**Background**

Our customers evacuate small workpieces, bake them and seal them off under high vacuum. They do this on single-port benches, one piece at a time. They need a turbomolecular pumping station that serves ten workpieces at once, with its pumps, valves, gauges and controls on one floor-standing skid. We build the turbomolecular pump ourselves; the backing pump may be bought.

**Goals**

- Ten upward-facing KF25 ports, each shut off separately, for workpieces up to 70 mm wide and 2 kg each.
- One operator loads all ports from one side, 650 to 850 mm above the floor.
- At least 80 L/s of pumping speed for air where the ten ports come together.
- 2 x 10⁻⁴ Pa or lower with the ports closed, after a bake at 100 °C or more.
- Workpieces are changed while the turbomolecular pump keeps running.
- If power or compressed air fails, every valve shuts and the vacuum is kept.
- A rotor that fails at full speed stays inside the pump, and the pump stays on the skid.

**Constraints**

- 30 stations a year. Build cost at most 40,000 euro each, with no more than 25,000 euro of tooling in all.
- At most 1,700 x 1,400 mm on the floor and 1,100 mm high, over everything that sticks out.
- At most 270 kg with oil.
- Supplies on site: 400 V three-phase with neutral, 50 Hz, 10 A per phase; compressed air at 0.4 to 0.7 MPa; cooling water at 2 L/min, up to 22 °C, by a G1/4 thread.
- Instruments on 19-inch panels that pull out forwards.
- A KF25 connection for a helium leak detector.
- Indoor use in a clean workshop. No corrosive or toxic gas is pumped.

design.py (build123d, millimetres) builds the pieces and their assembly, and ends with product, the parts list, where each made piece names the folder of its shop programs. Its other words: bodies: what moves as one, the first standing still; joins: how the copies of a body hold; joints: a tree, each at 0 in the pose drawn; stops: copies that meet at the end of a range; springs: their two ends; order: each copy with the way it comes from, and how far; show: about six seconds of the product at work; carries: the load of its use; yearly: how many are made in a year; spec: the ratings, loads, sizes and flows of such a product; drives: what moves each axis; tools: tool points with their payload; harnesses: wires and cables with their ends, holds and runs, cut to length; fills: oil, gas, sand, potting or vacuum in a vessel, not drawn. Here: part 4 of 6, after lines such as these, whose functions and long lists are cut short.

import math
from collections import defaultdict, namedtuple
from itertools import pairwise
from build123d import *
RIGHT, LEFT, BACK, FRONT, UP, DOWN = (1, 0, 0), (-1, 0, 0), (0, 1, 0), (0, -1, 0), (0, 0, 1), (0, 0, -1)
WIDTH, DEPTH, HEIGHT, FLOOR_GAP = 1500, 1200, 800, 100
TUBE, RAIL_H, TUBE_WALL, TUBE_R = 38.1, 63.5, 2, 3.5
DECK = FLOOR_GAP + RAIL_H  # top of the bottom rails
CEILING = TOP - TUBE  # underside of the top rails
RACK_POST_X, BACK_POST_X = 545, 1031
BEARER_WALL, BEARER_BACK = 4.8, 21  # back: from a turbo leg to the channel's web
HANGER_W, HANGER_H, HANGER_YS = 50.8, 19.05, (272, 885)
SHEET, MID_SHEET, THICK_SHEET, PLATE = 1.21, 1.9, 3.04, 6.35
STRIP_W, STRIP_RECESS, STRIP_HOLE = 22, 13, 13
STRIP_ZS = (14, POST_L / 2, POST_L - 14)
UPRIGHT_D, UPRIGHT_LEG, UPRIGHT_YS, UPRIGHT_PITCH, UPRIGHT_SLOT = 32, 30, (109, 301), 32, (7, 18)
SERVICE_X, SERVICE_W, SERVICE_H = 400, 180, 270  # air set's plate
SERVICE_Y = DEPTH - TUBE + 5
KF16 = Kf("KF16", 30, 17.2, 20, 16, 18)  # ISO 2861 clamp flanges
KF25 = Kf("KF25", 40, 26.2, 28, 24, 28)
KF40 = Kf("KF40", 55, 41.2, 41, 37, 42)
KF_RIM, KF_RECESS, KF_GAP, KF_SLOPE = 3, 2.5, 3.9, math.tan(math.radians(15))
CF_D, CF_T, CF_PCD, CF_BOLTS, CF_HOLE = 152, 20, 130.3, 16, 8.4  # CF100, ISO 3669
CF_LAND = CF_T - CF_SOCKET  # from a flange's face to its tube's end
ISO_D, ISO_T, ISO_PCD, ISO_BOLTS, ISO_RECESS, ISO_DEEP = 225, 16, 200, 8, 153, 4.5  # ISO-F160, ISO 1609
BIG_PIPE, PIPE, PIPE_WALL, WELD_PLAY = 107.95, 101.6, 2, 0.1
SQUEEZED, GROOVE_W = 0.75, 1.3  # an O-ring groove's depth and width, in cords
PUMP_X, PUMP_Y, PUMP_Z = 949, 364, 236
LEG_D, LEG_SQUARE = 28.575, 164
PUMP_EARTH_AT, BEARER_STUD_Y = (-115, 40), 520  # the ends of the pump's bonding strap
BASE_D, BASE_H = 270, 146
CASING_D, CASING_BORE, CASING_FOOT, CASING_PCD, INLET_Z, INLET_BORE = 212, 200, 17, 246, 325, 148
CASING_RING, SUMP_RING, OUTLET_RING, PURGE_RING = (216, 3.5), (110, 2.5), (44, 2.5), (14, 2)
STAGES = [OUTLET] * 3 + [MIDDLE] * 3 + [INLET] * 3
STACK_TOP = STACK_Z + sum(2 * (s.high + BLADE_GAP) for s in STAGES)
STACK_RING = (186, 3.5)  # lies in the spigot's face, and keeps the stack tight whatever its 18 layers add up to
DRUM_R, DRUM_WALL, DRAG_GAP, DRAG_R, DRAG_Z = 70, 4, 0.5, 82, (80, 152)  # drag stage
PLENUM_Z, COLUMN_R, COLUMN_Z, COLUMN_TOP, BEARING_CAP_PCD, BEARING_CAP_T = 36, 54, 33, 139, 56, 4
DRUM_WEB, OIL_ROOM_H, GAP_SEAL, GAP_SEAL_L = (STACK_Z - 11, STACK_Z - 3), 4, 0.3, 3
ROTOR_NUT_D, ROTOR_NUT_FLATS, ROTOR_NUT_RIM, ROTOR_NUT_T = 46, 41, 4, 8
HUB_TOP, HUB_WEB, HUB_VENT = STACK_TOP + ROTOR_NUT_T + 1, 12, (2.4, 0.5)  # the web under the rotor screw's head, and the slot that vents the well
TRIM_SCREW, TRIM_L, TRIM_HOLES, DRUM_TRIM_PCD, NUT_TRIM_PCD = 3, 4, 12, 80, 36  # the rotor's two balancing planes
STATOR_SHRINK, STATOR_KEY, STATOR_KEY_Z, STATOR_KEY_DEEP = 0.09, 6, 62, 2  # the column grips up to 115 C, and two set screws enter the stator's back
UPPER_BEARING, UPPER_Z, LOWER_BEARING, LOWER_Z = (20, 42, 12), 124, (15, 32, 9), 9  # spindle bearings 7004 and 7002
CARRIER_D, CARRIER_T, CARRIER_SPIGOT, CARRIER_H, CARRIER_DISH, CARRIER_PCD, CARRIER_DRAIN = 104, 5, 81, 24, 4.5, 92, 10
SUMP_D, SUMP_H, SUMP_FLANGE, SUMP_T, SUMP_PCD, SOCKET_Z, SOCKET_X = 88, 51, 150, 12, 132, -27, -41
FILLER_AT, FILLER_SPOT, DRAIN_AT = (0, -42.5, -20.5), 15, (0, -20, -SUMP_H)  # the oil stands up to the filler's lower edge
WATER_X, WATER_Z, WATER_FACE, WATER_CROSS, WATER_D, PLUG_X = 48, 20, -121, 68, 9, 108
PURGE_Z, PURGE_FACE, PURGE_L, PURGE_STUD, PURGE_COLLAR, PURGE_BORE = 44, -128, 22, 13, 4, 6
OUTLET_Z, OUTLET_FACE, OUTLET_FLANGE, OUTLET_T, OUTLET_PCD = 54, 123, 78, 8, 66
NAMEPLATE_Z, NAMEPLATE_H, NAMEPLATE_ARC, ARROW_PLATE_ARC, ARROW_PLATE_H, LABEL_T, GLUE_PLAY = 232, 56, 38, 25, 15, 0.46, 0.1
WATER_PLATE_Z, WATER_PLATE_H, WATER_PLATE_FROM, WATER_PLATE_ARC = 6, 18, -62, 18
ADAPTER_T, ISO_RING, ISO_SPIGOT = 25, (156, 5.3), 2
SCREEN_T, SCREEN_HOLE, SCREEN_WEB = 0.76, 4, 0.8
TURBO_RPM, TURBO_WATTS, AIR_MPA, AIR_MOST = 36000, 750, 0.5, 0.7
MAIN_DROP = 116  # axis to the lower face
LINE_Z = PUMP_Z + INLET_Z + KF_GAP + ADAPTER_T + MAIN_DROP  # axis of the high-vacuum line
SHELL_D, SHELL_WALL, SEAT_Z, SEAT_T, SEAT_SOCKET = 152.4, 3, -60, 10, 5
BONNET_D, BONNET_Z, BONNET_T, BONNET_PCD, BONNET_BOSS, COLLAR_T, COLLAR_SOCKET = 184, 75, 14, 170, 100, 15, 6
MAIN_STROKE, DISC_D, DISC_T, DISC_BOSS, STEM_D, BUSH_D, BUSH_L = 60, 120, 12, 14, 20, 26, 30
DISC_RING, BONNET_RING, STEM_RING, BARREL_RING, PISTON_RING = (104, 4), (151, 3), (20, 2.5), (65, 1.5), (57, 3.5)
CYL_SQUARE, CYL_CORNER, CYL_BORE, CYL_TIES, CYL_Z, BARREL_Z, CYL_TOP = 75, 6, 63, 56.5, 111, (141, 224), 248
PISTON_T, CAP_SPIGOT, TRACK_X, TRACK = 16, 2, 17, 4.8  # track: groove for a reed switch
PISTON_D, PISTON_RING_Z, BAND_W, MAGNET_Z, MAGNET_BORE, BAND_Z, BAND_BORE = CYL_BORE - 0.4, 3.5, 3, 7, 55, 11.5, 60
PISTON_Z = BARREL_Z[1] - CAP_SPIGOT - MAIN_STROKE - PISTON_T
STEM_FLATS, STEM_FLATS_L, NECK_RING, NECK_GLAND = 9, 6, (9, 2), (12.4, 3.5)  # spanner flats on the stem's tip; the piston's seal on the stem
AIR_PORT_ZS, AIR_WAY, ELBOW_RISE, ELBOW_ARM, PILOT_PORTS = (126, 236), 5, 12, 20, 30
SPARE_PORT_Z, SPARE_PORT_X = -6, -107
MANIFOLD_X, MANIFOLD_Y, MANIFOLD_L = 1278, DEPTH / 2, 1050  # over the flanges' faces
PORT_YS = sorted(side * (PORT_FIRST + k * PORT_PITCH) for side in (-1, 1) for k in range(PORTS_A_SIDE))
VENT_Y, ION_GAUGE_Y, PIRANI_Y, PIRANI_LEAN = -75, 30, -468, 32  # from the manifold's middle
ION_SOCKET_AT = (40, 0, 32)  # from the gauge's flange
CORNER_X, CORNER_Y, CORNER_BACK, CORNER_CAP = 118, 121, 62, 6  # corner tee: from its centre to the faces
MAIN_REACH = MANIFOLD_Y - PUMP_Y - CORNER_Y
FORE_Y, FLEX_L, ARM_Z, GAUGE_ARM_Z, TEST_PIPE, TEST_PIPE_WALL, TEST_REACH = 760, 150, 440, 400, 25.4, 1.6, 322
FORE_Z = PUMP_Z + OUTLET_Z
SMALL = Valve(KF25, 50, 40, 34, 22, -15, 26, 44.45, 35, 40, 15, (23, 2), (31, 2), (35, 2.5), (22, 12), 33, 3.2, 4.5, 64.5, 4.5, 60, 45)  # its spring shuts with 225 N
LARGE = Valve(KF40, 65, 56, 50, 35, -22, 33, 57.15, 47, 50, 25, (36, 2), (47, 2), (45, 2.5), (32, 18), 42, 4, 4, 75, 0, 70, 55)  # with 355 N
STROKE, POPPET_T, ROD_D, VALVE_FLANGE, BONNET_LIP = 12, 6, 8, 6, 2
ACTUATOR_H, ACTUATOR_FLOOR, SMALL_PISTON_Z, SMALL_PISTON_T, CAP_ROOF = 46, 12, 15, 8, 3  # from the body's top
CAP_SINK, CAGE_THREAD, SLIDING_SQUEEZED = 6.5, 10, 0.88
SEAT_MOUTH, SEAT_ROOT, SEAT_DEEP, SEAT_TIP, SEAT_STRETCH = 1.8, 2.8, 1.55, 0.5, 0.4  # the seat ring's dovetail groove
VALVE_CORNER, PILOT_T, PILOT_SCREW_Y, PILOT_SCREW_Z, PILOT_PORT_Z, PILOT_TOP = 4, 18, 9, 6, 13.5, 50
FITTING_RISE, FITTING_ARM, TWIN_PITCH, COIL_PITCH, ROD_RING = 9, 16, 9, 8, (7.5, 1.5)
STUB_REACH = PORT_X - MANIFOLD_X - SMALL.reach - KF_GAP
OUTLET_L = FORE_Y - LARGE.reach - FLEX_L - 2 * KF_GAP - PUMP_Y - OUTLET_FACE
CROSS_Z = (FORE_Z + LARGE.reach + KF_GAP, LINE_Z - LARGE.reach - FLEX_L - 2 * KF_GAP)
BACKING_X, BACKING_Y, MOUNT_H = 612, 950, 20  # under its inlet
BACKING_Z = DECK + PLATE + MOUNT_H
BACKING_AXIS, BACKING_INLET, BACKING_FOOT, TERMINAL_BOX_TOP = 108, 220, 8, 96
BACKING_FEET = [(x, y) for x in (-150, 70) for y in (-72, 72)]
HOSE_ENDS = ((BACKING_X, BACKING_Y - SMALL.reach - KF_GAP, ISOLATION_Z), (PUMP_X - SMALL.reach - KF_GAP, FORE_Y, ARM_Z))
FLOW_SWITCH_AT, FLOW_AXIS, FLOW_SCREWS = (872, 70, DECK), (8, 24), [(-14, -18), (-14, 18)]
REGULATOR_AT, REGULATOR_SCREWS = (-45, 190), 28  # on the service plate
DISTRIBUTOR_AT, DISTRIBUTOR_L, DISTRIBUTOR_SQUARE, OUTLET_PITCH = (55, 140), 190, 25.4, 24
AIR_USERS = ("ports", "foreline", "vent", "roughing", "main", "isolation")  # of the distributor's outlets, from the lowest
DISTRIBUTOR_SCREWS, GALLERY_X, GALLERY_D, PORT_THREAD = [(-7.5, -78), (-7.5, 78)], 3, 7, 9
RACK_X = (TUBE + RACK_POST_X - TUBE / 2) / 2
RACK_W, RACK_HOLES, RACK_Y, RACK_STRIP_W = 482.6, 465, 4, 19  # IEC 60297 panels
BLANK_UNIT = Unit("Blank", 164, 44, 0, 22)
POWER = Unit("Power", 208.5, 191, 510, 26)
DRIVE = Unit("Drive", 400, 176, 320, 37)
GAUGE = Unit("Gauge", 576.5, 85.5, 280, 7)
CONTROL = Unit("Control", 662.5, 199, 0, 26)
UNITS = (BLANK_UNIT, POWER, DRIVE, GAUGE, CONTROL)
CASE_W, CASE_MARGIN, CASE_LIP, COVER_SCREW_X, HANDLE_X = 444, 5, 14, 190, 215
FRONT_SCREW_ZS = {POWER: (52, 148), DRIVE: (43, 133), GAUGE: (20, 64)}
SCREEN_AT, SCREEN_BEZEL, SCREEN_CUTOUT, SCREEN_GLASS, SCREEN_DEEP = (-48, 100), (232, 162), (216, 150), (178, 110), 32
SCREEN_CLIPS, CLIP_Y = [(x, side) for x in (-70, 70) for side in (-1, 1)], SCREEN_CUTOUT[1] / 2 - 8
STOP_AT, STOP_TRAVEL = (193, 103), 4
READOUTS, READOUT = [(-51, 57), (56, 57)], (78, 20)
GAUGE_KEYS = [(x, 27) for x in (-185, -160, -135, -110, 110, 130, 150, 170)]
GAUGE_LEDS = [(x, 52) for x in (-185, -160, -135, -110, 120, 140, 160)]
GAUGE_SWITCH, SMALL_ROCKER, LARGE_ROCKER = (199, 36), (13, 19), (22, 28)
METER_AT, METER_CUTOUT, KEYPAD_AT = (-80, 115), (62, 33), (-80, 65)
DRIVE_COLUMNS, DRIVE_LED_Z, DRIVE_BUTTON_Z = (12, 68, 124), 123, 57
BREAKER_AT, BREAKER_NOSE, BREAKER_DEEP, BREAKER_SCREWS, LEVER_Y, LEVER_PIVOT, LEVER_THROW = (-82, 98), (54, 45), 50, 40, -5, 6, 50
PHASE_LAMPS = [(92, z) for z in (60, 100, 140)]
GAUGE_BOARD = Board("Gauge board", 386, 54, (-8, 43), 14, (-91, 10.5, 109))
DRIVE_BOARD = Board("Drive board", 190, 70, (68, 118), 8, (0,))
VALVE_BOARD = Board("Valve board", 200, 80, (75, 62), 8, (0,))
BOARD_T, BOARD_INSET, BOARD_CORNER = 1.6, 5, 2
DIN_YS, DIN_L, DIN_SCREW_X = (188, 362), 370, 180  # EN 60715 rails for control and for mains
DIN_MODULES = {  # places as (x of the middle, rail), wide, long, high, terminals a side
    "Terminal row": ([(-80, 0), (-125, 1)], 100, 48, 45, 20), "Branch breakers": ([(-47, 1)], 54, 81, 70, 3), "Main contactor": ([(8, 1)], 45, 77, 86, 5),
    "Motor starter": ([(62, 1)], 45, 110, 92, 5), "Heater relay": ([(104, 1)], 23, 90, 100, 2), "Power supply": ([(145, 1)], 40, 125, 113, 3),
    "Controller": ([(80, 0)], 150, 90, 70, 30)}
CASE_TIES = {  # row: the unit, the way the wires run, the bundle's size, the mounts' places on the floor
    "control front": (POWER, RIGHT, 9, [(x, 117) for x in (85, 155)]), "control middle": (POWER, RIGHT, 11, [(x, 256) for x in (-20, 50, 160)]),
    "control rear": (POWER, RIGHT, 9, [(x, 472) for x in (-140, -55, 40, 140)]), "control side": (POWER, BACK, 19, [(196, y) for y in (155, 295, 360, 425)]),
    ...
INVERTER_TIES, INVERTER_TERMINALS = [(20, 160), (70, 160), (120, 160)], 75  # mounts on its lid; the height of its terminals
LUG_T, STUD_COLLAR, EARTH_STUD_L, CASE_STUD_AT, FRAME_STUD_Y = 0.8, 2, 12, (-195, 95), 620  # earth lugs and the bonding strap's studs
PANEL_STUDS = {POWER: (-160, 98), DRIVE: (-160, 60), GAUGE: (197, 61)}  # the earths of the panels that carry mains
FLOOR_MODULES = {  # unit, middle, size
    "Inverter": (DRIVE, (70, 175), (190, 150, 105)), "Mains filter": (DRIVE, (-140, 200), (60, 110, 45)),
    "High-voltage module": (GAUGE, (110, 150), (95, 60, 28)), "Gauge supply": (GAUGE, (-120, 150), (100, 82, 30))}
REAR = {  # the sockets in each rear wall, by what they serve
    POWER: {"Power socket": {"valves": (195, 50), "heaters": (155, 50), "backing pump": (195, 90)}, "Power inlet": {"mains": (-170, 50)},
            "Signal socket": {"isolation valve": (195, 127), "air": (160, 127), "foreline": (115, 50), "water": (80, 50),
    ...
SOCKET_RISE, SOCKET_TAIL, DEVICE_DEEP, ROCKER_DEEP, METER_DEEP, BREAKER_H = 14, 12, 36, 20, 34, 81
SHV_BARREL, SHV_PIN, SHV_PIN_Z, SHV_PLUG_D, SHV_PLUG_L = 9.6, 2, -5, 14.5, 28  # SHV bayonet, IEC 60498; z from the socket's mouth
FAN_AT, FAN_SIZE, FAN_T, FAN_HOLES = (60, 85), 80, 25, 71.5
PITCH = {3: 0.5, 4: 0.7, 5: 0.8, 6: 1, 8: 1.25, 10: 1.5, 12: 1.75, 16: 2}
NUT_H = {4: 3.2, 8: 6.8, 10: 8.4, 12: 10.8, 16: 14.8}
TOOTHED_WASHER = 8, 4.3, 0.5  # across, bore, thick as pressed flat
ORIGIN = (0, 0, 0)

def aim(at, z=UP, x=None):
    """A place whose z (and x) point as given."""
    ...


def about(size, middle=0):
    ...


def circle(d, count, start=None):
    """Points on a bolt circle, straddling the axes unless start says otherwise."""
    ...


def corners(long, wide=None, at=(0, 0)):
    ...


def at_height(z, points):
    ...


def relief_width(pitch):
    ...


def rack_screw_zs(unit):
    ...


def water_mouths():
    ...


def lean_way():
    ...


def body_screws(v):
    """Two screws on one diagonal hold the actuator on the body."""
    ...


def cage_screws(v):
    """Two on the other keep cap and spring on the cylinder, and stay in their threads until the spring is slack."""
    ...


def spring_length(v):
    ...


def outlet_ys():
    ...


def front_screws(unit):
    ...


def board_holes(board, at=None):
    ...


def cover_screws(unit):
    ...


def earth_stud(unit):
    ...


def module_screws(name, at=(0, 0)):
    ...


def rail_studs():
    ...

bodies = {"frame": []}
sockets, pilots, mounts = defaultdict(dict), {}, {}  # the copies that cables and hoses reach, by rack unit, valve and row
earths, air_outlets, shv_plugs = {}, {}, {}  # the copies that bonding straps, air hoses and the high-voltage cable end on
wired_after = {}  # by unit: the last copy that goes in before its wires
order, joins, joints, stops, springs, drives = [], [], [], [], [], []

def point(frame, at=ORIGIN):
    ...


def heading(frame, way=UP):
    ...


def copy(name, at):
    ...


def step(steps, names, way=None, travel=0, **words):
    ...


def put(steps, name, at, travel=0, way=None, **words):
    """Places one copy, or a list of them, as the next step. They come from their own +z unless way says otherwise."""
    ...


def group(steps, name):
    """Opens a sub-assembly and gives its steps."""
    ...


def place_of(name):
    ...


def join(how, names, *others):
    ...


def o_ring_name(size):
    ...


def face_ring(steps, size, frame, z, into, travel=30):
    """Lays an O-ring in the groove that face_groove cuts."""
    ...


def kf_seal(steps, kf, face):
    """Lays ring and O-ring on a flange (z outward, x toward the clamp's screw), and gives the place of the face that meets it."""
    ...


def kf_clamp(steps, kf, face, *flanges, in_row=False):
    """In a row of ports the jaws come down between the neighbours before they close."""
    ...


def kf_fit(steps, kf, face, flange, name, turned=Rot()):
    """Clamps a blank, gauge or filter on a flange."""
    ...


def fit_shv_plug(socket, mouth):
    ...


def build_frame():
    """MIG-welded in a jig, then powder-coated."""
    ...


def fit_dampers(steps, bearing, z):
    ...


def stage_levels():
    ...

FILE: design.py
def build_rotor(steps):
    """The warm drum and discs are shrunk on the chilled hub. The whole rotor is then balanced to G1 on its own spindle, by set screws in two planes,
    and marked to its place on the taper. Gives its copies, the hub first."""
    hub = put(steps, "Rotor hub", PUMP)
    shrunk = [put(steps, "Drag drum", PUMP, 240), *[put(steps, f"{stage.name} rotor disc", level, 160) for stage, level in zip(STAGES, stage_levels())]]
    nut = put(steps, "Rotor nut", PUMP * Pos(0, 0, STACK_TOP), 15)
    parts = [hub, *join("press", shrunk, hub), nut]
    for pcd, z, way in ((DRUM_TRIM_PCD, DRUM_WEB[0], DOWN), (NUT_TRIM_PCD, STACK_TOP + ROTOR_NUT_T, UP)):
        parts += put(steps, "Set screw M3x4", [PUMP * aim(at, way) for at in at_height(z, circle(pcd, TRIM_HOLES)[:6:5])], 10)  # in the holes that the balancer names
    return parts


def build_turbo():
    steps = group(order, "turbo pump")
    base = put(steps, "Turbo base", PUMP)
    motor = group(steps, "motor column")
    column = put(motor, "Motor column", PUMP)
    stator = join("press", put(motor, "Turbo motor stator", PUMP, 100, DOWN), column)
    for way in (FRONT, BACK):
        put(motor, "Set screw M6x16", PUMP * aim((0, way[1] * COLUMN_R, STATOR_KEY_Z), way), 20)
    fit_dampers(motor, UPPER_BEARING, UPPER_Z)
    step(steps, ["@motor column"], UP, 140)
    spindle = group(steps, "spindle")
    shaft = put(spindle, "Turbo shaft", PUMP)
    rotor = [shaft, join("press", put(spindle, "Turbo motor rotor", PUMP, 120, DOWN), shaft)]

    def bearing(into, name, z, way):
        rings = [copy(f"{name} bearing {part} ring", PUMP * Pos(0, 0, z)) for part in ("inner", "outer")]
        step(into, rings, way, 200)
        rotor.append(join("press", rings[0], shaft))

    bearing(spindle, "Lower", LOWER_Z, DOWN)
    rotor.append(put(spindle, "Oil cone", PUMP, 20, DOWN))
    step(steps, ["@spindle"], DOWN, 320)
    carrier = group(steps, "bearing carrier")
    put(carrier, "Bearing carrier", PUMP)
    fit_dampers(carrier, LOWER_BEARING, LOWER_Z)
    step(steps, ["@bearing carrier"], DOWN, 70)
    put(steps, "Cap screw M5x45", [PUMP * aim((x, y, 0), DOWN) for x, y in circle(CARRIER_PCD, 4)], 50)
    bearing(steps, "Upper", UPPER_Z, UP)
    put(steps, "Preload spring", PUMP * Pos(0, 0, UPPER_Z + UPPER_BEARING[2]), 190)
    put(steps, "Bearing cap", PUMP * Pos(0, 0, COLUMN_TOP), 190)
    put(steps, "Cap screw M4x12", [PUMP * Pos(x, y, COLUMN_TOP + BEARING_CAP_T) for x, y in circle(BEARING_CAP_PCD, 4)], 50)
    put(steps, o_ring_name(SUMP_RING), PUMP * Pos(0, 0, -SQUEEZED * SUMP_RING[1] / 2), 50, DOWN)
    sump = group(steps, "sump")
    put(sump, "Oil sump", PUMP)
    put(sump, "Motor feedthrough", PUMP * aim((SOCKET_X, 0, SOCKET_Z), LEFT), 50)
    put(sump, "Sight glass", PUMP * aim((-SOCKET_X, 0, SOCKET_Z), RIGHT), 50)
    for at, way in ((FILLER_AT, FRONT), (DRAIN_AT, DOWN)):
        put(sump, "Screw plug", PUMP * aim(at, way), 50)
    step(steps, ["@sump"], DOWN, 50)
    put(steps, "Cap screw M6x16", [PUMP * aim((x, y, 6 - SUMP_T), DOWN) for x, y in circle(SUMP_PCD, 6, 0)], 60)
    join("press", put(steps, "Drag stator", PUMP * Pos(0, 0, DRAG_Z[0]), 240), base)
    hub, *stack = build_rotor(group(steps, "rotor"))
    step(steps, ["@rotor"], UP, 120)
    rotor += [join("press", hub, shaft), *stack, put(steps, "Rotor screw M8x140", PUMP * Pos(0, 0, HUB_TOP), 150)]  # tightened to 20 kN
    for k, (stage, level) in enumerate(zip(STAGES, stage_levels())):
        for side in (0, 180):
            half = level * Rot(Z=side + 90 * k)
            put(steps, f"{stage.name} stator half", half, 140, heading(half, BACK))
        put(steps, f"{stage.name} spacer", level, 160)
    face_ring(steps, CASING_RING, PUMP, BASE_H, -1, 170)
    shell = group(steps, "casing")
    casing = put(shell, "Turbo casing", PUMP)
    foot = join("weld", put(shell, "Casing foot", PUMP, 30, DOWN), casing)  # TIG, fully penetrating
    join("weld", put(shell, "Inlet flange", PUMP, 20), casing)
    face_ring(shell, STACK_RING, PUMP, STACK_TOP, 1, 170)
    step(steps, ["@casing"], UP, 170)
    put(steps, "Cap screw M6x25", [PUMP * Pos(x, y, BASE_H + CASING_FOOT - 6) for x, y in circle(CASING_PCD, 8)], 200)
    for name, z, arc, under in (("Rating plate", NAMEPLATE_Z, NAMEPLATE_ARC, casing), ("Rotation plate", BASE_H + 1, ARROW_PLATE_ARC, foot)):
        join("glue", put(steps, name, PUMP * Pos(0, 0, z) * Rot(Z=-90 - arc / 2), 40, FRONT), under)
    join("glue", put(steps, "Water plate", PUMP * Pos(0, 0, WATER_PLATE_Z) * Rot(Z=WATER_PLATE_FROM), 40, FRONT), base)
    outlet = PUMP * aim((0, OUTLET_FACE, OUTLET_Z), BACK)
    put(steps, o_ring_name(OUTLET_RING), outlet * Pos(0, 0, SQUEEZED * OUTLET_RING[1] / 2), 20)
    put(steps, "Outlet stub", outlet, 20)
    put(steps, "Cap screw M5x16", [outlet * Pos(x, y, OUTLET_T) for x, y in circle(OUTLET_PCD, 4)], 60)
    purge = PUMP * aim((0, PURGE_FACE, PURGE_Z), FRONT, DOWN)
    put(steps, o_ring_name(PURGE_RING), purge * Pos(0, 0, SQUEEZED * PURGE_RING[1] / 2), 20)
    kf_fit(steps, KF16, purge * Pos(0, 0, PURGE_L), put(steps, "Purge stub", purge, 25), "KF16 blank", FLIP)
    put(steps, "Screw plug", PUMP * aim((PLUG_X, WATER_CROSS, WATER_Z), RIGHT), 40)
    put(steps, "Water fitting", [PUMP * aim(mouth, FRONT) for mouth in water_mouths()], 50)
    put(steps, "Turbo leg", [PUMP * Pos(x, y, DECK - PUMP_Z) for x, y in corners(LEG_SQUARE)], 70, DOWN)
    step(order, ["@turbo pump"], UP, 760)
    put(order, "Hex bolt M12x20", [aim((x, y, DECK - BEARER_WALL), DOWN) for x, y in corners(LEG_SQUARE, at=(PUMP_X, PUMP_Y))], path=[[0, 0, -24], [50, 0, 0]])
    wired_after["turbo pump"] = order[-1]["put"][-1]
    lug = PUMP * aim((*PUMP_EARTH_AT, -LUG_T), DOWN)
    put(order, "Toothed washer M4", lug, 20)
    put(order, "Pan screw M4x8", lug * Pos(0, 0, TOOTHED_WASHER[2]), 20)
    earth_nut(order, place_of(earths["bearer"]), STUD_COLLAR + LUG_T)
    bodies["turbo rotor"] = rotor
    joints.append({"name": "turbo rotor", "type": "hinge", "on": "frame", "moves": "turbo rotor", "at": point(PUMP, (0, 0, UPPER_Z)), "axis": UP})
    drives.append({"joint": "turbo rotor", "by": [stator, rotor[1]], "rated": round(TURBO_WATTS / (TURBO_RPM * math.pi / 30), 3), "peak": 0.3, "speed": 6 * TURBO_RPM,
                   "brake": False})


def air_push(bore, rod, mpa):
    return round(mpa * math.pi / 4 * (bore**2 - rod**2))


def build_main_valve():
    inlet = PUMP * Pos(0, 0, INLET_Z)
    guard = group(order, "splinter guard")
    centring = put(guard, "ISO160 centring ring", inlet * Pos(0, 0, KF_GAP / 2))
    join("weld", put(guard, "Inlet screen", inlet * Pos(0, 0, -ISO_SPIGOT - SCREEN_T), 20, DOWN), centring)
    step(order, ["@splinter guard"], UP, 20)
    for name in (o_ring_name(ISO_RING), "ISO160 outer ring"):
        put(order, name, inlet * Pos(0, 0, KF_GAP / 2), 20)
    put(order, "Inlet adapter", inlet * Pos(0, 0, KF_GAP), 20)
    foot = MAIN * Pos(0, 0, -MAIN_DROP)
    put(order, "Hex bolt M10x40", [foot * Pos(x, y) for x, y in circle(ISO_PCD, ISO_BOLTS)], 50)
    put(order, "Stud M8x45", [foot * Pos(x, y, 34) for x, y in circle(CF_PCD, CF_BOLTS)], 20)
    put(order, "Copper gasket", foot, 40)

    steps = group(order, "main valve")
    shell = put(steps, "Main valve shell", MAIN)  # TIG-welded from inside
    branch = join("weld", put(steps, "Main valve branch", MAIN * aim(ORIGIN, BACK), 40), shell)
    spare = MAIN * aim((SPARE_PORT_X, 0, SPARE_PORT_Z), LEFT, UP)
    stub = join("weld", put(steps, "KF16 stub", spare, 20), shell)
    seat = join("weld", put(steps, "Main valve seat", MAIN, 20, DOWN), shell)
    neck = join("weld", put(steps, "Main valve neck", foot * Pos(0, 0, CF_LAND), 20, DOWN), seat)
    join("weld", put(steps, "Branch flange", foot * FLIP, 20), neck)
    join("weld", put(steps, "Tapped flange", MAIN * aim((0, MAIN_REACH, 0), BACK), 20), branch)
    join("weld", put(steps, "Main valve collar", MAIN, 30), shell)
    insert = group(steps, "main valve insert")
    disc = put(insert, "Main disc", MAIN)
    bellows = join("weld", put(insert, "Main bellows", MAIN * Pos(0, 0, SEAT_Z + DISC_T), 20), "Main bonnet-1")
    bonnet = put(insert, "Main bonnet", MAIN, 20)
    join("press", put(insert, "Guide bush", MAIN * Pos(0, 0, CYL_Z - BUSH_L), 40), bonnet)
    stem = join("glue", put(insert, "Main stem", MAIN, 180), disc)  # thread lock, on the bellows' air side; tightened between its flats and the disc's pin holes
    moving = [disc, stem, face_ring(insert, DISC_RING, MAIN, SEAT_Z, 1)]
    face_ring(steps, BONNET_RING, MAIN, BONNET_Z, -1)
    step(steps, ["@main valve insert"], UP, 150)
    put(steps, "Hex bolt M6x25", [MAIN * Pos(x, y, BONNET_Z + BONNET_T) for x, y in circle(BONNET_PCD, 8)], 120)
    put(steps, o_ring_name(STEM_RING), MAIN * Pos(0, 0, CYL_Z + GROOVE_W * STEM_RING[1] / 2), 80)
    put(steps, "Cylinder foot", MAIN, 80)
    moving.append(put(steps, o_ring_name(NECK_RING), MAIN * Pos(0, 0, PISTON_Z + relief_width(PITCH[12]) / 2), 40))
    piston = put(steps, "Main piston", MAIN * Pos(0, 0, PISTON_Z), 40)
    moving += [piston, put(steps, "Nut M12", MAIN * Pos(0, 0, PISTON_Z + PISTON_T), 20),
               put(steps, o_ring_name(PISTON_RING), MAIN * Pos(0, 0, PISTON_Z + PISTON_RING_Z), 30)]
    moving += [put(steps, name, MAIN * Pos(0, 0, PISTON_Z), in_place="opened") for name in ("Piston magnet", "Guide band")]
    put(steps, o_ring_name(BARREL_RING), MAIN * Pos(0, 0, BARREL_Z[0] - SQUEEZED * BARREL_RING[1] / 2), 40)
    barrel = put(steps, "Cylinder barrel", MAIN, 40)
    for z in (PISTON_Z + PISTON_T / 2, PISTON_Z + PISTON_T / 2 + MAIN_STROKE - 2):
        join("clamp", put(steps, "Reed switch", MAIN * Pos(TRACK_X, (CYL_SQUARE - TRACK) / 2, z), 90), barrel)
    put(steps, o_ring_name(BARREL_RING), MAIN * Pos(0, 0, BARREL_Z[1] + SQUEEZED * BARREL_RING[1] / 2), 20)
    head = put(steps, "Cylinder head", MAIN, 20)
    put(steps, "Cap screw M6x140", [MAIN * Pos(x, y, CYL_TOP - 9) for x, y in corners(CYL_TIES)], 160)  # M6, so that none fits the rotor's thread
    put(steps, "Air elbow", MAIN * aim((0, -CYL_SQUARE / 2, AIR_PORT_ZS[0]), FRONT, UP), 70)
    put(steps, "Brass elbow", MAIN * aim((0, -CYL_SQUARE / 2, AIR_PORT_ZS[1]), FRONT, LEFT), 70)
    step(steps, [copy("Main pilot", MAIN_PILOT), copy("Main pilot coil", MAIN_PILOT)], LEFT, 90)
    put(steps, "Air elbow", MAIN_PILOT * aim((0, 0, -PILOT_PORTS), RIGHT, DOWN), 120)
    put(steps, "Air elbow", MAIN_PILOT * aim((-40, 0, -PILOT_PORTS / 2), LEFT, BACK), 60)
    kf_fit(steps, KF16, spare, stub, "KF16 blank", FLIP)
    step(order, ["@main valve"], UP, 330)
    for x, y in circle(CF_PCD, CF_BOLTS):
        put(order, "Nut M8", foot * Pos(x, y, CF_T), path=[[0, 0, 16], [math.copysign(110, x), 0, 0]])
    bodies["main valve"] = moving
    joints.append({"name": "main valve", "type": "slide", "on": "frame", "moves": "main valve", "at": point(MAIN, (0, 0, CYL_Z - BUSH_L / 2)), "axis": UP,
                   "range": [0, MAIN_STROKE]})
    stops.extend([{"joint": "main valve", "at": 0, "between": [disc, seat]}, {"joint": "main valve", "at": MAIN_STROKE, "between": [piston, head]}])
    springs.append({"copy": bellows, "from": ["frame", point(MAIN, (0, 0, BONNET_Z - 2))], "to": ["main valve", point(MAIN, (0, 0, SEAT_Z + DISC_T))]})
    drives.append({"joint": "main valve", "by": [barrel, piston], "rated": air_push(CYL_BORE, STEM_D, AIR_MPA), "peak": air_push(CYL_BORE, STEM_D, AIR_MOST),
                   "speed": 60, "brake": False})

def build_angle_valve(name, v, at, mouths=1, leg=False):
    """Builds a valve aside as the group of that name, and gives its body and its side stub. Poppet, bellows and actuator go into the body as one insert."""
    kind, top = f"{v.kf.name} valve", at * Pos(0, 0, v.top)
    steps = group(order, name)
    body = put(steps, f"{kind} body", at)
    stub = join("weld", put(steps, f"{kind} stub", at * aim(ORIGIN, RIGHT), 25), body)
    if leg:
        join("weld", put(steps, "Valve foot", at * aim(ORIGIN, LEFT), 25), body)
        put(steps, "Turbo leg", at * aim((DECK - FORE_Z, 0, 0), RIGHT), 25, heading(at, LEFT))
    insert = group(steps, f"{name} insert")
    poppet = put(insert, f"{kind} poppet", at)
    bellows = put(insert, f"{kind} bellows", at * Pos(0, 0, v.seat + POPPET_T), 80)  # welded to the lips of poppet and bonnet
    join("weld", bellows, put(insert, f"{kind} bonnet", top, 40))
    moving = [poppet, put(insert, o_ring_name(v.seat_ring), at * Pos(0, 0, v.seat + SEAT_DEEP / 2), 30, heading(at, DOWN))]
    put(insert, o_ring_name(v.bonnet_ring), top * Pos(0, 0, -VALVE_FLANGE / 2), 60, heading(at, DOWN))
    put(insert, o_ring_name(ROD_RING), top * Pos(0, 0, BONNET_LIP + 1), 30)
    cylinder = put(insert, f"{kind} cylinder", top, 30)
    sealed = group(insert, f"{name} piston")
    piston = put(sealed, f"{kind} piston", top * Pos(0, 0, SMALL_PISTON_Z))
    moving += [piston, put(sealed, o_ring_name(v.piston_ring), top * Pos(0, 0, SMALL_PISTON_Z + SMALL_PISTON_T / 2), 10, heading(at, DOWN))]
    step(insert, [f"@{name} piston"], heading(at), 40)
    join("glue", piston, poppet)  # thread lock; tightened between its slot and the poppet's pin holes, while bonnet and bellows turn freely
    seat, heads = top * Pos(0, 0, SMALL_PISTON_Z + SMALL_PISTON_T - v.well), top * Pos(0, 0, ACTUATOR_H + v.cap_h - CAP_SINK)
    spring = put(insert, f"{kind} spring", seat, 40)
    cap = put(insert, f"{kind} cap", top * Pos(0, 0, ACTUATOR_H), 30)
    put(insert, f"Cage screw M4x{v.cage_screw}", [heads * Pos(x, y) for x, y in cage_screws(v)], 60)
    step(steps, [f"@{name} insert"], heading(at), 60)
    put(steps, f"Cap screw M4x{v.screw}", [heads * Pos(x, y) for x, y in body_screws(v)], 80)
    pilot = top * Pos(-v.square / 2, 0, 0)
    coil = put(steps, "Pilot valve", pilot, 20, heading(at, LEFT))
    put(steps, "Cap screw M3x25", [pilot * aim((-PILOT_T, y, PILOT_SCREW_Z), LEFT) for y in about(2 * PILOT_SCREW_Y)], 30)
    pilots[name] = coil, put(steps, "Twin pilot elbow" if mouths == 2 else "Pilot elbow", pilot * aim((-PILOT_T, 0, PILOT_PORT_Z), LEFT, UP), 10)
    bodies[name] = moving
    joints.append({"name": name, "type": "slide", "on": "frame", "moves": name, "at": point(top, (0, 0, ACTUATOR_FLOOR)), "axis": heading(at), "range": [0, STROKE]})
    stops.extend([{"joint": name, "at": 0, "between": [poppet, body]}, {"joint": name, "at": STROKE, "between": [piston, cap]}])
    springs.append({"copy": spring, "from": ["frame", point(seat, (0, 0, spring_length(v)))], "to": [name, point(seat)]})
    springs.append({"copy": bellows, "from": ["frame", point(top, (0, 0, -VALVE_FLANGE))], "to": [name, point(at, (0, 0, v.seat + POPPET_T))]})
    drives.append({"joint": name, "by": [cylinder, piston], "rated": air_push(v.bore, ROD_D, AIR_MPA), "peak": air_push(v.bore, ROD_D, AIR_MOST), "speed": 50,
                   "brake": False})
    return body, stub


def hang_valve(name, v, face, flange, actuator, mouths=1, in_row=False):
    """Clamps a valve on a flange by its side port, with its actuator pointing as given; gives its body and the place of its free face."""
    meets = kf_seal(order, v.kf, face)
    at = aim(point(meets, (0, 0, v.reach)), actuator, heading(face, DOWN))
    body, stub = build_angle_valve(name, v, at, mouths)
    step(order, [f"@{name}"], heading(face), 120)
    kf_clamp(order, v.kf, face, flange, stub, in_row=in_row)
    return body, at * aim((0, 0, -v.reach), DOWN, LEFT)


def cf_bolts(face):
    return [face * aim((x, y, CF_T), UP) for x, y in circle(CF_PCD, CF_BOLTS)]


def screw_beside_pipe(face):
    """The screws behind a flange come from above or below, the middle ones first."""
    for at in sorted(cf_bolts(face), key=lambda spot: abs(spot.position.Z - LINE_Z)):
        put(order, "Cap screw M8x35", at, path=[[37 * v for v in heading(at)], [0, 0, math.copysign(110, at.position.Z - LINE_Z)]])


def build_manifold():
    corner, side = Pos(PUMP_X, MANIFOLD_Y, LINE_Z), MAIN * aim((0, MAIN_REACH, 0), BACK)
    between = corner * aim((CORNER_X, 0, 0), RIGHT)
    steps = group(order, "corner tee")
    tube = put(steps, "Corner tube", corner)
    branch = join("weld", put(steps, "Corner branch", corner * aim(ORIGIN, RIGHT, UP), 60), tube)
    join("weld", put(steps, "Corner cap", corner * aim((0, CORNER_BACK, 0), BACK), 20), tube)
    join("weld", put(steps, "Corner flange", side * FLIP, 20), tube)
    join("weld", put(steps, "Branch flange", between, 20), branch)
    put(order, "Copper gasket", side, 20)
    step(order, ["@corner tee"], BACK, 60)
    screw_beside_pipe(side)
    put(order, "Copper gasket", between, 20)

    steps = group(order, "manifold")
    tube = put(steps, "Manifold tube", MANIFOLD)
    branch = join("weld", put(steps, "Manifold branch", MANIFOLD * aim(ORIGIN, LEFT, UP), 60), tube)
    ports = [MANIFOLD * aim((STUB_REACH, y, 0), RIGHT, DOWN) for y in PORT_YS]
    ion, vent = MANIFOLD * aim((0, ION_GAUGE_Y, STUB_REACH), UP, LEFT), MANIFOLD * aim((0, VENT_Y, -STUB_REACH), DOWN)
    pirani = MANIFOLD * aim((0, PIRANI_Y, 0), lean_way(), BACK) * Pos(0, 0, STUB_REACH)
    port_stubs = join("weld", put(steps, "KF25 stub", ports, 20), tube)
    ion_stub, vent_stub, pirani_stub = [join("weld", put(steps, f"{kf.name} stub", at, 20), tube) for kf, at in ((KF25, ion), (KF25, vent), (KF16, pirani))]
    join("weld", put(steps, "Hanger boss", [Pos(MANIFOLD_X, y, LINE_Z + BIG_PIPE / 2) for y in HANGER_YS], 40), tube)
    join("weld", put(steps, "Tapped branch flange", between * FLIP, 20), branch)
    ends = [MANIFOLD * aim((0, way[1] * MANIFOLD_L / 2, 0), way) for way in (FRONT, BACK)]
    for end in ends:
        join("weld", put(steps, "Tapped flange", end, 20), tube)
    for name in ("Front heater jacket", "Rear heater jacket"):
        join("glue", put(steps, name, MANIFOLD, in_place="wound"), tube)  # stuck down with foil tape whose silicone adhesive bears 200 C
    step(order, ["@manifold"], RIGHT, 450)
    rail = CEILING + HANGER_H
    put(order, "Hanger rod", [Pos(MANIFOLD_X, y, rail + 26) for y in HANGER_YS], 160)
    put(order, "Washer M10", [Pos(MANIFOLD_X, y, rail) for y in HANGER_YS], 40)
    for z in (2, 2 + NUT_H[10]):
        put(order, "Nut M10", [Pos(MANIFOLD_X, y, rail + z) for y in HANGER_YS], 40)
    screw_beside_pipe(between)
    for end in ends:
        put(order, "Copper gasket", end, 100)
        put(order, "Blank flange", end * FLIP, 100, heading(end))
        put(order, "Hex bolt M8x35", cf_bolts(end), 100)
    fit_shv_plug(kf_fit(order, KF25, ion, ion_stub, "Ion gauge", Rot(Z=90)), aim(ION_SOCKET_AT, RIGHT))
    meets = kf_seal(order, KF16, pirani)
    step(order, [copy("Pirani tube", meets), copy("Pirani head", meets)], heading(meets), 40)
    kf_clamp(order, KF16, pirani, pirani_stub, "Pirani tube-1")
    body, free = hang_valve("vent valve", SMALL, vent, vent_stub, FRONT)
    kf_fit(order, KF25, free, body, "Vent filter")
    for k, (face, stub) in enumerate(zip(ports, port_stubs)):
        body, free = hang_valve(PORTS[k], SMALL, face, stub, DOWN, 2 if k else 1, in_row=True)
        join("snap", put(order, "Dust cap", free, 20), body)
        PORT_BODIES.append(body)


def build_foreline():
    """Foreline and roughing valves, their cross, and the hose to the backing pump. A leg under the foreline valve takes the pull of the two bellows"""
    outlet = PUMP * aim((0, OUTLET_FACE + OUTLET_L, OUTLET_Z), BACK, UP)
    meets = kf_seal(order, KF40, outlet)
    coupling = put(order, "Flexible coupling", meets, 30)
    kf_clamp(order, KF40, outlet, "Outlet stub-1", coupling)
    end = meets * Pos(0, 0, FLEX_L)
    at = kf_seal(order, KF40, end) * Pos(0, 0, LARGE.reach)
    body, stub = build_angle_valve("foreline valve", LARGE, at, leg=True)
    step(order, ["@foreline valve"], BACK, 60)
    put(order, "Hex bolt M12x20", aim((PUMP_X, FORE_Y, DECK - PLATE), DOWN), 40)
    kf_clamp(order, KF40, end * Rot(Z=180), coupling, body)
    foot = at * aim((LARGE.reach, 0, 0), RIGHT, FRONT)
    kf_seal(order, KF40, foot)
    steps = group(order, "foreline cross")
    cross = put(steps, "Foreline cross", CROSS)
    arm = join("weld", put(steps, "KF25 valve stub", CROSS * aim(ORIGIN, LEFT), 30), cross)
    gauge_arm, test = CROSS * aim((0, SMALL.reach, GAUGE_ARM_Z - ARM_Z), BACK, UP), CROSS * aim((TEST_REACH, 0, 0), RIGHT, DOWN)
    gauge_stub = join("weld", put(steps, "KF16 stub", gauge_arm, 30), cross)
    pipe = join("weld", put(steps, "Leak test pipe", CROSS * aim(ORIGIN, RIGHT), 30), cross)
    test_flange = join("weld", put(steps, "Leak test flange", test, 20), pipe)
    kf_fit(steps, KF25, test, test_flange, "KF25 blank", FLIP)
    meets = kf_seal(steps, KF16, gauge_arm)
    step(steps, [copy("Pirani tube", meets), copy("Pirani head", meets)], BACK, 20)
    kf_clamp(steps, KF16, gauge_arm, gauge_stub, "Pirani tube-2")
    step(order, ["@foreline cross"], UP, 30)
    kf_clamp(order, KF40, foot, stub, cross)
    head = CROSS * aim((0, 0, CROSS_Z[1] - ARM_Z), UP, FRONT)
    body, free = hang_valve("roughing valve", LARGE, aim((PUMP_X, FORE_Y - LARGE.reach - KF_GAP, LINE_Z), BACK, UP), "Corner cap-1", UP)
    kf_seal(order, KF40, free)
    coupling = put(order, "Flexible coupling", kf_seal(order, KF40, head), 80, BACK)  # pressed short to pass the rings
    kf_clamp(order, KF40, head, cross, coupling)
    kf_clamp(order, KF40, free, body, coupling)

    put(order, "Rubber mount", [BACKING * Pos(x, y, -MOUNT_H) for x, y in BACKING_FEET], 20)
    motor = BACKING * aim((85, 0, BACKING_AXIS), RIGHT)
    unit = [copy("Backing pump", BACKING), copy("Backing motor", motor), copy("Backing terminal box", motor), copy("Backing rotor", motor)]
    step(order, unit, path=[[0, 0, 15], [0, 520, 0]])
    put(order, "Hex bolt M8x16", [BACKING * Pos(x, y, BACKING_FOOT) for x, y in BACKING_FEET], 25)
    mounts["terminal box"] = join("glue", put(order, "Tie mount", [motor * aim((0, TERMINAL_BOX_TOP, 65), BACK, DOWN)], 20), unit[2])
    bodies["backing rotor"] = unit[3:]
    joints.append({"name": "backing pump", "type": "hinge", "on": "frame", "moves": "backing rotor", "at": point(motor, (0, 0, 60)), "axis": heading(motor)})
    drives.append({"joint": "backing pump", "by": unit[1::2], "rated": 3.6, "peak": 8, "speed": 6 * 1440, "brake": False})
    inlet = BACKING * Pos(0, 0, BACKING_INLET)
    at = kf_seal(order, KF25, inlet) * Pos(0, 0, SMALL.reach)
    body, stub = build_angle_valve("isolation valve", SMALL, at)
    step(order, ["@isolation valve"], UP, 60)
    kf_clamp(order, KF25, inlet, unit[0], body)
    faces = [at * aim((SMALL.reach, 0, 0), RIGHT, UP), CROSS * aim((-SMALL.reach, 0, 0), LEFT, DOWN)]
    for face in faces:
        kf_seal(order, KF25, face)
    hose = put(order, "Backing hose", Pos(HOSE_ENDS[0]), path=[[-10, -10, 0], [0, 0, 500]])
    for face, flange in zip(faces, (stub, arm)):
        kf_clamp(order, KF25, face, flange, hose)


def build_services():
    switch = Pos(FLOW_SWITCH_AT)
    put(order, "Flow switch", switch, 40)
    put(order, "Cap screw M4x8", [switch * Pos(x, y, 4) for x, y in FLOW_SCREWS], 50)
    put(order, "Water fitting", switch * aim((FLOW_AXIS[0], 30, FLOW_AXIS[1]), BACK), 20)
    regulator, bar = SERVICE * Pos(REGULATOR_AT), SERVICE * Pos(DISTRIBUTOR_AT)  # air set
    put(order, "Filter regulator", regulator, 40)
    put(order, "Pan screw M4x6", [regulator * Pos(x, 32, 2) for x in about(2 * REGULATOR_SCREWS)], 70)
    put(order, "Air elbow", regulator * aim((21, 0, 24), RIGHT), 20)
    put(order, "Air distributor", bar, 70)
    put(order, "Cap screw M4x30", [bar * Pos(x, y, DISTRIBUTOR_SQUARE) for x, y in DISTRIBUTOR_SCREWS], 70)
    put(order, "Air fitting", bar * aim((GALLERY_X, DISTRIBUTOR_L / 2, DISTRIBUTOR_SQUARE / 2), BACK), 50)
    for user, y in zip(AIR_USERS, outlet_ys()):  # if the supply fails, a non-return valve keeps the air that holds the main valve shut
        air_outlets[user] = put(order, "Non-return fitting" if user == "main" else "Air fitting", bar * Pos(GALLERY_X, y, DISTRIBUTOR_SQUARE), 50)
    put(order, "Pressure switch", bar * aim((GALLERY_X, -DISTRIBUTOR_L / 2, DISTRIBUTOR_SQUARE / 2), FRONT), path=[[0, 0, -9], [0, -80, 0]])


def unit_frame(unit):
    return Pos(RACK_X, RACK_Y, unit.z)


def on_front(unit, at, y=-THICK_SHEET):
    return unit_frame(unit) * aim((at[0], y, at[1]), FRONT)


def behind_front(unit, at, y=0):
    return unit_frame(unit) * aim((at[0], y, at[1]), BACK)


def on_floor(unit, at, z=SHEET, way=UP):
    return unit_frame(unit) * aim((*at, CASE_MARGIN + z), way)


def earth_nut(steps, frame, z=0):
    put(steps, "Toothed washer M4", frame * Pos(0, 0, z), 20)
    return put(steps, "Nut M4", frame * Pos(0, 0, z + TOOTHED_WASHER[2]), 20)


def fit_round(steps, unit, name, points):
    put(steps, name, [on_front(unit, at) for at in points], 45)
    put(steps, "Panel nut M16", [behind_front(unit, at) for at in points], 40)


def fit_panel_board(steps, unit, panel, board, parts):
    """A board behind the panel, with the keys and lamps that look through it."""
    join("press", put(steps, f"Standoff M3x{board.standoff}", [behind_front(unit, at, -THICK_SHEET) for at in board_holes(board)], 20, FRONT), panel)
    face = board.standoff - THICK_SHEET
    fitted = group(steps, board.name.lower())
    card = put(fitted, board.name, on_front(unit, board.at, face + BOARD_T))
    for name, points in parts.items():
        join("solder", put(fitted, name, [on_front(unit, at, face) for at in points], 20), card)
    step(steps, [f"@{board.name.lower()}"], BACK, 50)
    put(steps, "Pan screw M3x6", [behind_front(unit, at, face + BOARD_T) for at in board_holes(board)], 40)


def fit_power_front(steps, panel):
    fit_round(steps, POWER, "Phase lamp", PHASE_LAMPS)
    at = on_front(POWER, BREAKER_AT)
    pivot = at * Pos(0, LEVER_Y, LEVER_PIVOT)
    breaker = [copy("Main breaker", at), copy("Breaker lever", pivot * Rot(X=LEVER_THROW / 2))]
    step(steps, breaker, BACK, 60)
    ears = [(x, BREAKER_AT[1]) for x in about(2 * BREAKER_SCREWS, BREAKER_AT[0])]
    hat = group(steps, "breaker hat")
    bracket = put(hat, "Breaker bracket", on_front(POWER, BREAKER_AT, 0))
    join("press", put(hat, "Clinch nut M4", [behind_front(POWER, ear, SHEET) for ear in ears], 10), bracket)
    step(steps, ["@breaker hat"], BACK, 60)
    put(steps, "Pan screw M4x8", [on_front(POWER, ear) for ear in ears], 40)
    bodies["breaker lever"] = breaker[1:]
    joints.append({"name": "breaker", "type": "hinge", "on": "frame", "moves": "breaker lever", "at": point(pivot), "axis": LEFT, "range": [0, LEVER_THROW],
                   "holds_by": breaker})


def fit_drive_front(steps, panel):
    fit_panel_board(steps, DRIVE, panel, DRIVE_BOARD, {"Drive lamp": [(x, DRIVE_LED_Z) for x in DRIVE_COLUMNS]})
    for name, x in zip(("Start button", "Halt button"), DRIVE_COLUMNS):
        fit_round(steps, DRIVE, name, [(x, DRIVE_BUTTON_Z)])
    join("snap", put(steps, "Drive switch", on_front(DRIVE, (DRIVE_COLUMNS[2], DRIVE_BUTTON_Z)), 40), panel)
    meter = [copy(name, on_front(DRIVE, METER_AT)) for name in ("Speed meter", "Meter glass")]
    step(steps, meter, FRONT, 50)
    join("snap", meter[0], panel)
    join("glue", meter[1], meter[0])
    join("glue", put(steps, "Keypad", on_front(DRIVE, KEYPAD_AT), 20), panel)


def fit_gauge_front(steps, panel):
    fit_panel_board(steps, GAUGE, panel, GAUGE_BOARD, {"Gauge key": GAUGE_KEYS, "Gauge lamp": GAUGE_LEDS})
    join("snap", put(steps, "Readout window", [on_front(GAUGE, at) for at in READOUTS], 20), panel)
    join("snap", put(steps, "Gauge switch", on_front(GAUGE, GAUGE_SWITCH), 30), panel)


def build_rack_unit(unit, fit_front, handle):
    """A case with its front."""
    steps, at = group(order, f"{unit.name.lower()} unit"), unit_frame(unit)
    panel = put(steps, f"{unit.name} panel", at)
    join("press", put(steps, "Panel stud", behind_front(unit, PANEL_STUDS[unit], -THICK_SHEET), 20, FRONT), panel)
    sockets[unit]["panel earth"] = earth_nut(steps, behind_front(unit, PANEL_STUDS[unit]))  # its seat is left bare of paint
    fit_front(steps, panel)
    case = group(steps, f"{unit.name.lower()} case")
    tray = put(case, f"{unit.name} tray", at)
    join("press", put(case, "Clinch stud M4x12", on_floor(unit, earth_stud(unit), 0), 20, DOWN), tray)
    if not handle:
        join("press", put(case, "Clinch nut M4", [behind_front(unit, p, SHEET) for p in front_screws(unit)], 10), tray)
    if unit == POWER:
        join("press", put(case, "Clinch stud M4x8", [on_floor(unit, p, 0) for p in rail_studs()], 20, DOWN), tray)
        join("press", put(case, "Standoff M3x8", [on_floor(unit, p, 0) for p in board_holes(VALVE_BOARD)], 20, DOWN), tray)
        for side in (0, 180):
            wall = on_floor(unit, (0, unit.deep / 2)) * Rot(Z=side) * Pos(-CASE_W / 2, 0, 0)
            join("weld", put(case, "Power side", wall, 30, heading(wall, LEFT)), tray)
        earths["case"] = join("weld", put(case, "Earth stud", behind_front(unit, CASE_STUD_AT, unit.deep), 20), tray)
    step(steps, [f"@{unit.name.lower()} case"], BACK, 70)
    if handle:
        put(steps, handle, [on_front(unit, (x, sum(FRONT_SCREW_ZS[unit]) / 2)) for x in about(2 * HANDLE_X)], 30)
        put(steps, "Cap screw M4x12", [behind_front(unit, p, SHEET) for p in front_screws(unit)], path=[[0, 90, 0], [0, 0, unit.high]])
    else:
        put(steps, "Pan screw M4x8", [on_front(unit, p) for p in front_screws(unit)], 20)
    sockets[unit]["earth"] = earth_nut(steps, on_floor(unit, earth_stud(unit)))
    for kind, uses in REAR[unit].items():
        sockets[unit].update(zip(uses, put(steps, kind, [behind_front(unit, p, unit.deep) for p in uses.values()], 40)))
        put(steps, "Panel nut M22" if kind.startswith("Power") else "Panel nut M16", [on_front(unit, p, unit.deep - SHEET) for p in uses.values()],
            path=[[0, -20, 0], [0, 0, unit.high]])
    for row, (home, along, _, spots) in CASE_TIES.items():
        if home == unit:
            mounts[row] = join("glue", put(steps, "Tie mount", [on_floor(unit, p) * aim(ORIGIN, UP, along) for p in spots], unit.high), tray)
    for name, (home, middle, _) in FLOOR_MODULES.items():
        if home == unit:
            put(steps, name, on_floor(unit, middle), unit.high)
            put(steps, "Pan screw M4x8", [on_floor(unit, p, 0, DOWN) for p in module_screws(name, middle)], 20)
    if unit == DRIVE:
        lid = SHEET + FLOOR_MODULES["Inverter"][2][2]
        mounts["inverter"] = join("glue", put(steps, "Tie mount", [on_floor(unit, p, lid) * Rot(Z=90) for p in INVERTER_TIES], 70), "Inverter-1")
        put(steps, "Case fan", on_front(unit, FAN_AT, unit.deep - SHEET), path=[[0, -20, 0], [0, 0, 140]])
        put(steps, "Pan screw M4x8", [behind_front(unit, p, unit.deep) for p in corners(FAN_HOLES, at=FAN_AT)], 40)
    if unit == POWER:
        put(steps, "Valve board", on_floor(unit, VALVE_BOARD.at, VALVE_BOARD.standoff), path=[[0, 20, 10], [0, 0, 180]])
        put(steps, "Pan screw M3x6", [on_floor(unit, p, VALVE_BOARD.standoff + BOARD_T) for p in board_holes(VALVE_BOARD)], 190)
        rails = put(steps, "DIN rail", [on_floor(unit, (0, y)) for y in DIN_YS], unit.high)
        put(steps, "Nut M4", [on_floor(unit, p, SHEET + 1) for p in rail_studs()], unit.high)
        for name, (spots, *_) in DIN_MODULES.items():
            for x, rail in spots:
                join("snap", put(steps, name, on_floor(unit, (x, DIN_YS[rail])), unit.high), rails[rail])
    wired_after[unit] = steps[-1]["put"][-1]
    for use in ("earth", "panel earth"):
        earth_nut(steps, place_of(sockets[unit][use]), NUT_H[4] + LUG_T)
    if unit == POWER:
        earth_nut(steps, place_of(earths["case"]), STUD_COLLAR + LUG_T)
    put(steps, f"{unit.name} cover", at, unit.high)
    put(steps, "Tapping screw", [at * Pos(x, y, unit.high - CASE_MARGIN) for x, y in cover_screws(unit)], 15)
    step(order, [f"@{unit.name.lower()} unit"], FRONT, unit.deep + 40)


def build_rack():
    put(order, "Blank panel", unit_frame(BLANK_UNIT), 20, FRONT)
    build_rack_unit(POWER, fit_power_front, "Wire handle")
    build_rack_unit(DRIVE, fit_drive_front, "Bow handle")
    build_rack_unit(GAUGE, fit_gauge_front, None)
    steps = group(order, "control unit")
    put(steps, "Control panel", unit_frame(CONTROL))
    screen, stop = on_front(CONTROL, SCREEN_AT), on_front(CONTROL, STOP_AT)
    step(steps, [copy("Touch screen", screen), copy("Screen glass", screen)], FRONT, 40)
    clips = [screen * Pos(x, side * CLIP_Y, -SCREEN_DEEP) * Rot(Z=90 - 90 * side) for x, side in SCREEN_CLIPS]
    put(steps, "Screen clip", clips, 40, BACK)
    put(steps, "Pan screw M4x8", [clip * aim((0, 0, -3), DOWN) for clip in clips], 15)
    switch = [copy("Stop switch", stop), copy("Stop button", stop)]
    step(steps, switch, FRONT, 50)
    put(steps, "Panel nut M16", behind_front(CONTROL, STOP_AT), 40)
    step(order, ["@control unit"], FRONT, 80)
    bodies["stop button"] = switch[1:]
    joints.append({"name": "stop button", "type": "slide", "on": "frame", "moves": "stop button", "at": point(stop), "axis": BACK, "range": [0, STOP_TRAVEL],
                   "holds_by": switch})
    put(order, "Pan screw M5x12", [on_front(unit, (x, z)) for unit in UNITS for x in about(RACK_HOLES) for z in rack_screw_zs(unit)], 50)
    earth_nut(order, place_of(earths["frame"]), STUD_COLLAR + LUG_T)
    fit_shv_plug(sockets[GAUGE]["ion gauge"], Pos(0, 0, SOCKET_RISE))


def build_panels():
    for name, a, b in (("Wide back panel", (BACK_POST_X - TUBE / 2, DEPTH - STRIP_RECESS), (TUBE, DEPTH - STRIP_RECESS)),
                       ("Narrow back panel", (WIDTH - TUBE, DEPTH - STRIP_RECESS), (BACK_POST_X + TUBE / 2, DEPTH - STRIP_RECESS)),
                       ("Left panel", (STRIP_RECESS, DEPTH - TUBE), (STRIP_RECESS, UPRIGHT_YS[1] + TUBE / 2))):
        start, span = Vector(*a, DECK), Vector(b) - Vector(a)
        at = aim(start + span / 2, UP, tuple(span.normalized()))
        put(order, name, at, 40, heading(at, FRONT))
        put(order, "Pan screw M5x8", [at * aim((x, -SHEET, z), FRONT) for x in about(span.length - 2 * STRIP_HOLE) for z in STRIP_ZS], 30)


FLIP = Rot(X=180)
PUMP, MAIN, MANIFOLD = Pos(PUMP_X, PUMP_Y, PUMP_Z), Pos(PUMP_X, PUMP_Y, LINE_Z), Pos(MANIFOLD_X, MANIFOLD_Y, LINE_Z)
MAIN_PILOT = MAIN * Pos(-ELBOW_RISE, -CYL_SQUARE / 2 - ELBOW_RISE, AIR_PORT_ZS[1])
CROSS, BACKING, SERVICE = Pos(PUMP_X, FORE_Y, ARM_Z), Pos(BACKING_X, BACKING_Y, BACKING_Z) * Rot(Z=-90), aim((SERVICE_X, SERVICE_Y, DECK), FRONT)
RACK_SIDES = [Pos(TUBE, sum(UPRIGHT_YS) / 2) * Rot(Z=180), Pos(RACK_POST_X - TUBE / 2, sum(UPRIGHT_YS) / 2)]
PORTS, PORT_BODIES = [f"port {k + 1}" for k in range(len(PORT_YS))], []
for build in (build_frame, build_turbo, build_main_valve, build_manifold, build_foreline, build_services, build_rack, build_panels):
    build()


# ---------------------------------------------------------------- Cables and hoses between the units
# Supplies: 3 x 400 V 10 A by the Mains lead to the main breaker; 230 V 6 A from each branch breaker; 24 V 4 A from the power supply; air at 0.5 MPa; water at 2 L/min.
# Turbo motor, 3 x 110 V 5 A: the drive unit's inverter, Turbo motor cable and leads.
# Drive and gauge units, 230 V: their mains leads; their data cables go to the controller.
# Backing motor, 400 V 1.5 A: motor starter, Backing pump cable. Two heater jackets, 230 V 1.3 A each: heater relay, Heater loom.
# Thermocouple: type K wire from its tip to the controller, through a plug of its own with type K contacts.
# Fifteen pilot valves, 24 V 0.1 A each: valve board; Valve loom, Foreline valve cable, Isolation valve cable. Every valve shuts without current.
# Controller's inputs: reed switches (Valve loom), water flow and air pressure (their cables). Two Piranis and the ion gauge: gauge board, their cables.
# The stop button (Stop cable) drops the main contactor, which feeds both pumps, the heaters and the valve board.
# Touch screen, 24 V: Screen cable. Case fan, 24 V: drive board.
# Earth: each case and each panel with mains by its stud, the frame by the Bonding strap, turbo and pipework by the motor's lead and the Pump bonding strap.
# In every M23 power plug it lies on the third contact, which mates first and is bonded to the shell.
CORE_COLOURS = ("white", "brown", "green", "yellow", "grey", "pink", "blue", "red", "black", "violet", "grey-pink", "red-blue", "white-green", "brown-green", "white-yellow")
MARKED_CORES = {"PE": "green-yellow", "N": "blue", "TC+": "green", "TC-": "white"}
PHASE_CORES = {"L1": "brown", "L2": "black", "L3": "grey"}
CABLE_D = {"2x0.14 twisted pair": 3.5, "4x0.14 twisted pair": 4, "2x0.14 cable": 3.5, "3x0.14 cable": 3.7, "5x0.14 cable": 4.2, "6x0.14 cable": 4.5, "15x0.14 cable": 6.3,
           "4x0.14 screened cable": 4.4, "2x0.25 cable": 4.2, "4x0.25 cable": 4.8, "6x0.25 cable": 5.7, "12x0.25 cable": 7.4, "14x0.25 cable": 7.9, "2x0.5 cable": 5,
           "2x0.75 cable": 5.6, "3x0.75 cable": 5.7, "4x0.75 cable": 6.4, "3x0.75 silicone cable": 5.7, "3x1.5 cable": 7.1, "4x1.5 cable": 8,
           "2x0.25 screened PTFE type K thermocouple cable": 3.6}
THERMOCOUPLE_CABLE = "0.25 screened PTFE type K thermocouple cable"
harnesses = []


def end(on, by, at, out=UP, **words):
    """An end on a copy; at and out are in that piece's own coordinates."""
    return {"on": on, "by": by, "at": point(place_of(on), at), "out": heading(place_of(on), out), **words}


def plug(unit, use, by, **words):
    return end(sockets[unit][use], by, (0, 0, SOCKET_RISE), keyed="coded inserts and marked sleeves", **words)


def shv_end(socket):
    return {**end(shv_plugs[socket], "SHV", (0, 0, SHV_PLUG_L)), "on": socket, "drawn": shv_plugs[socket]}
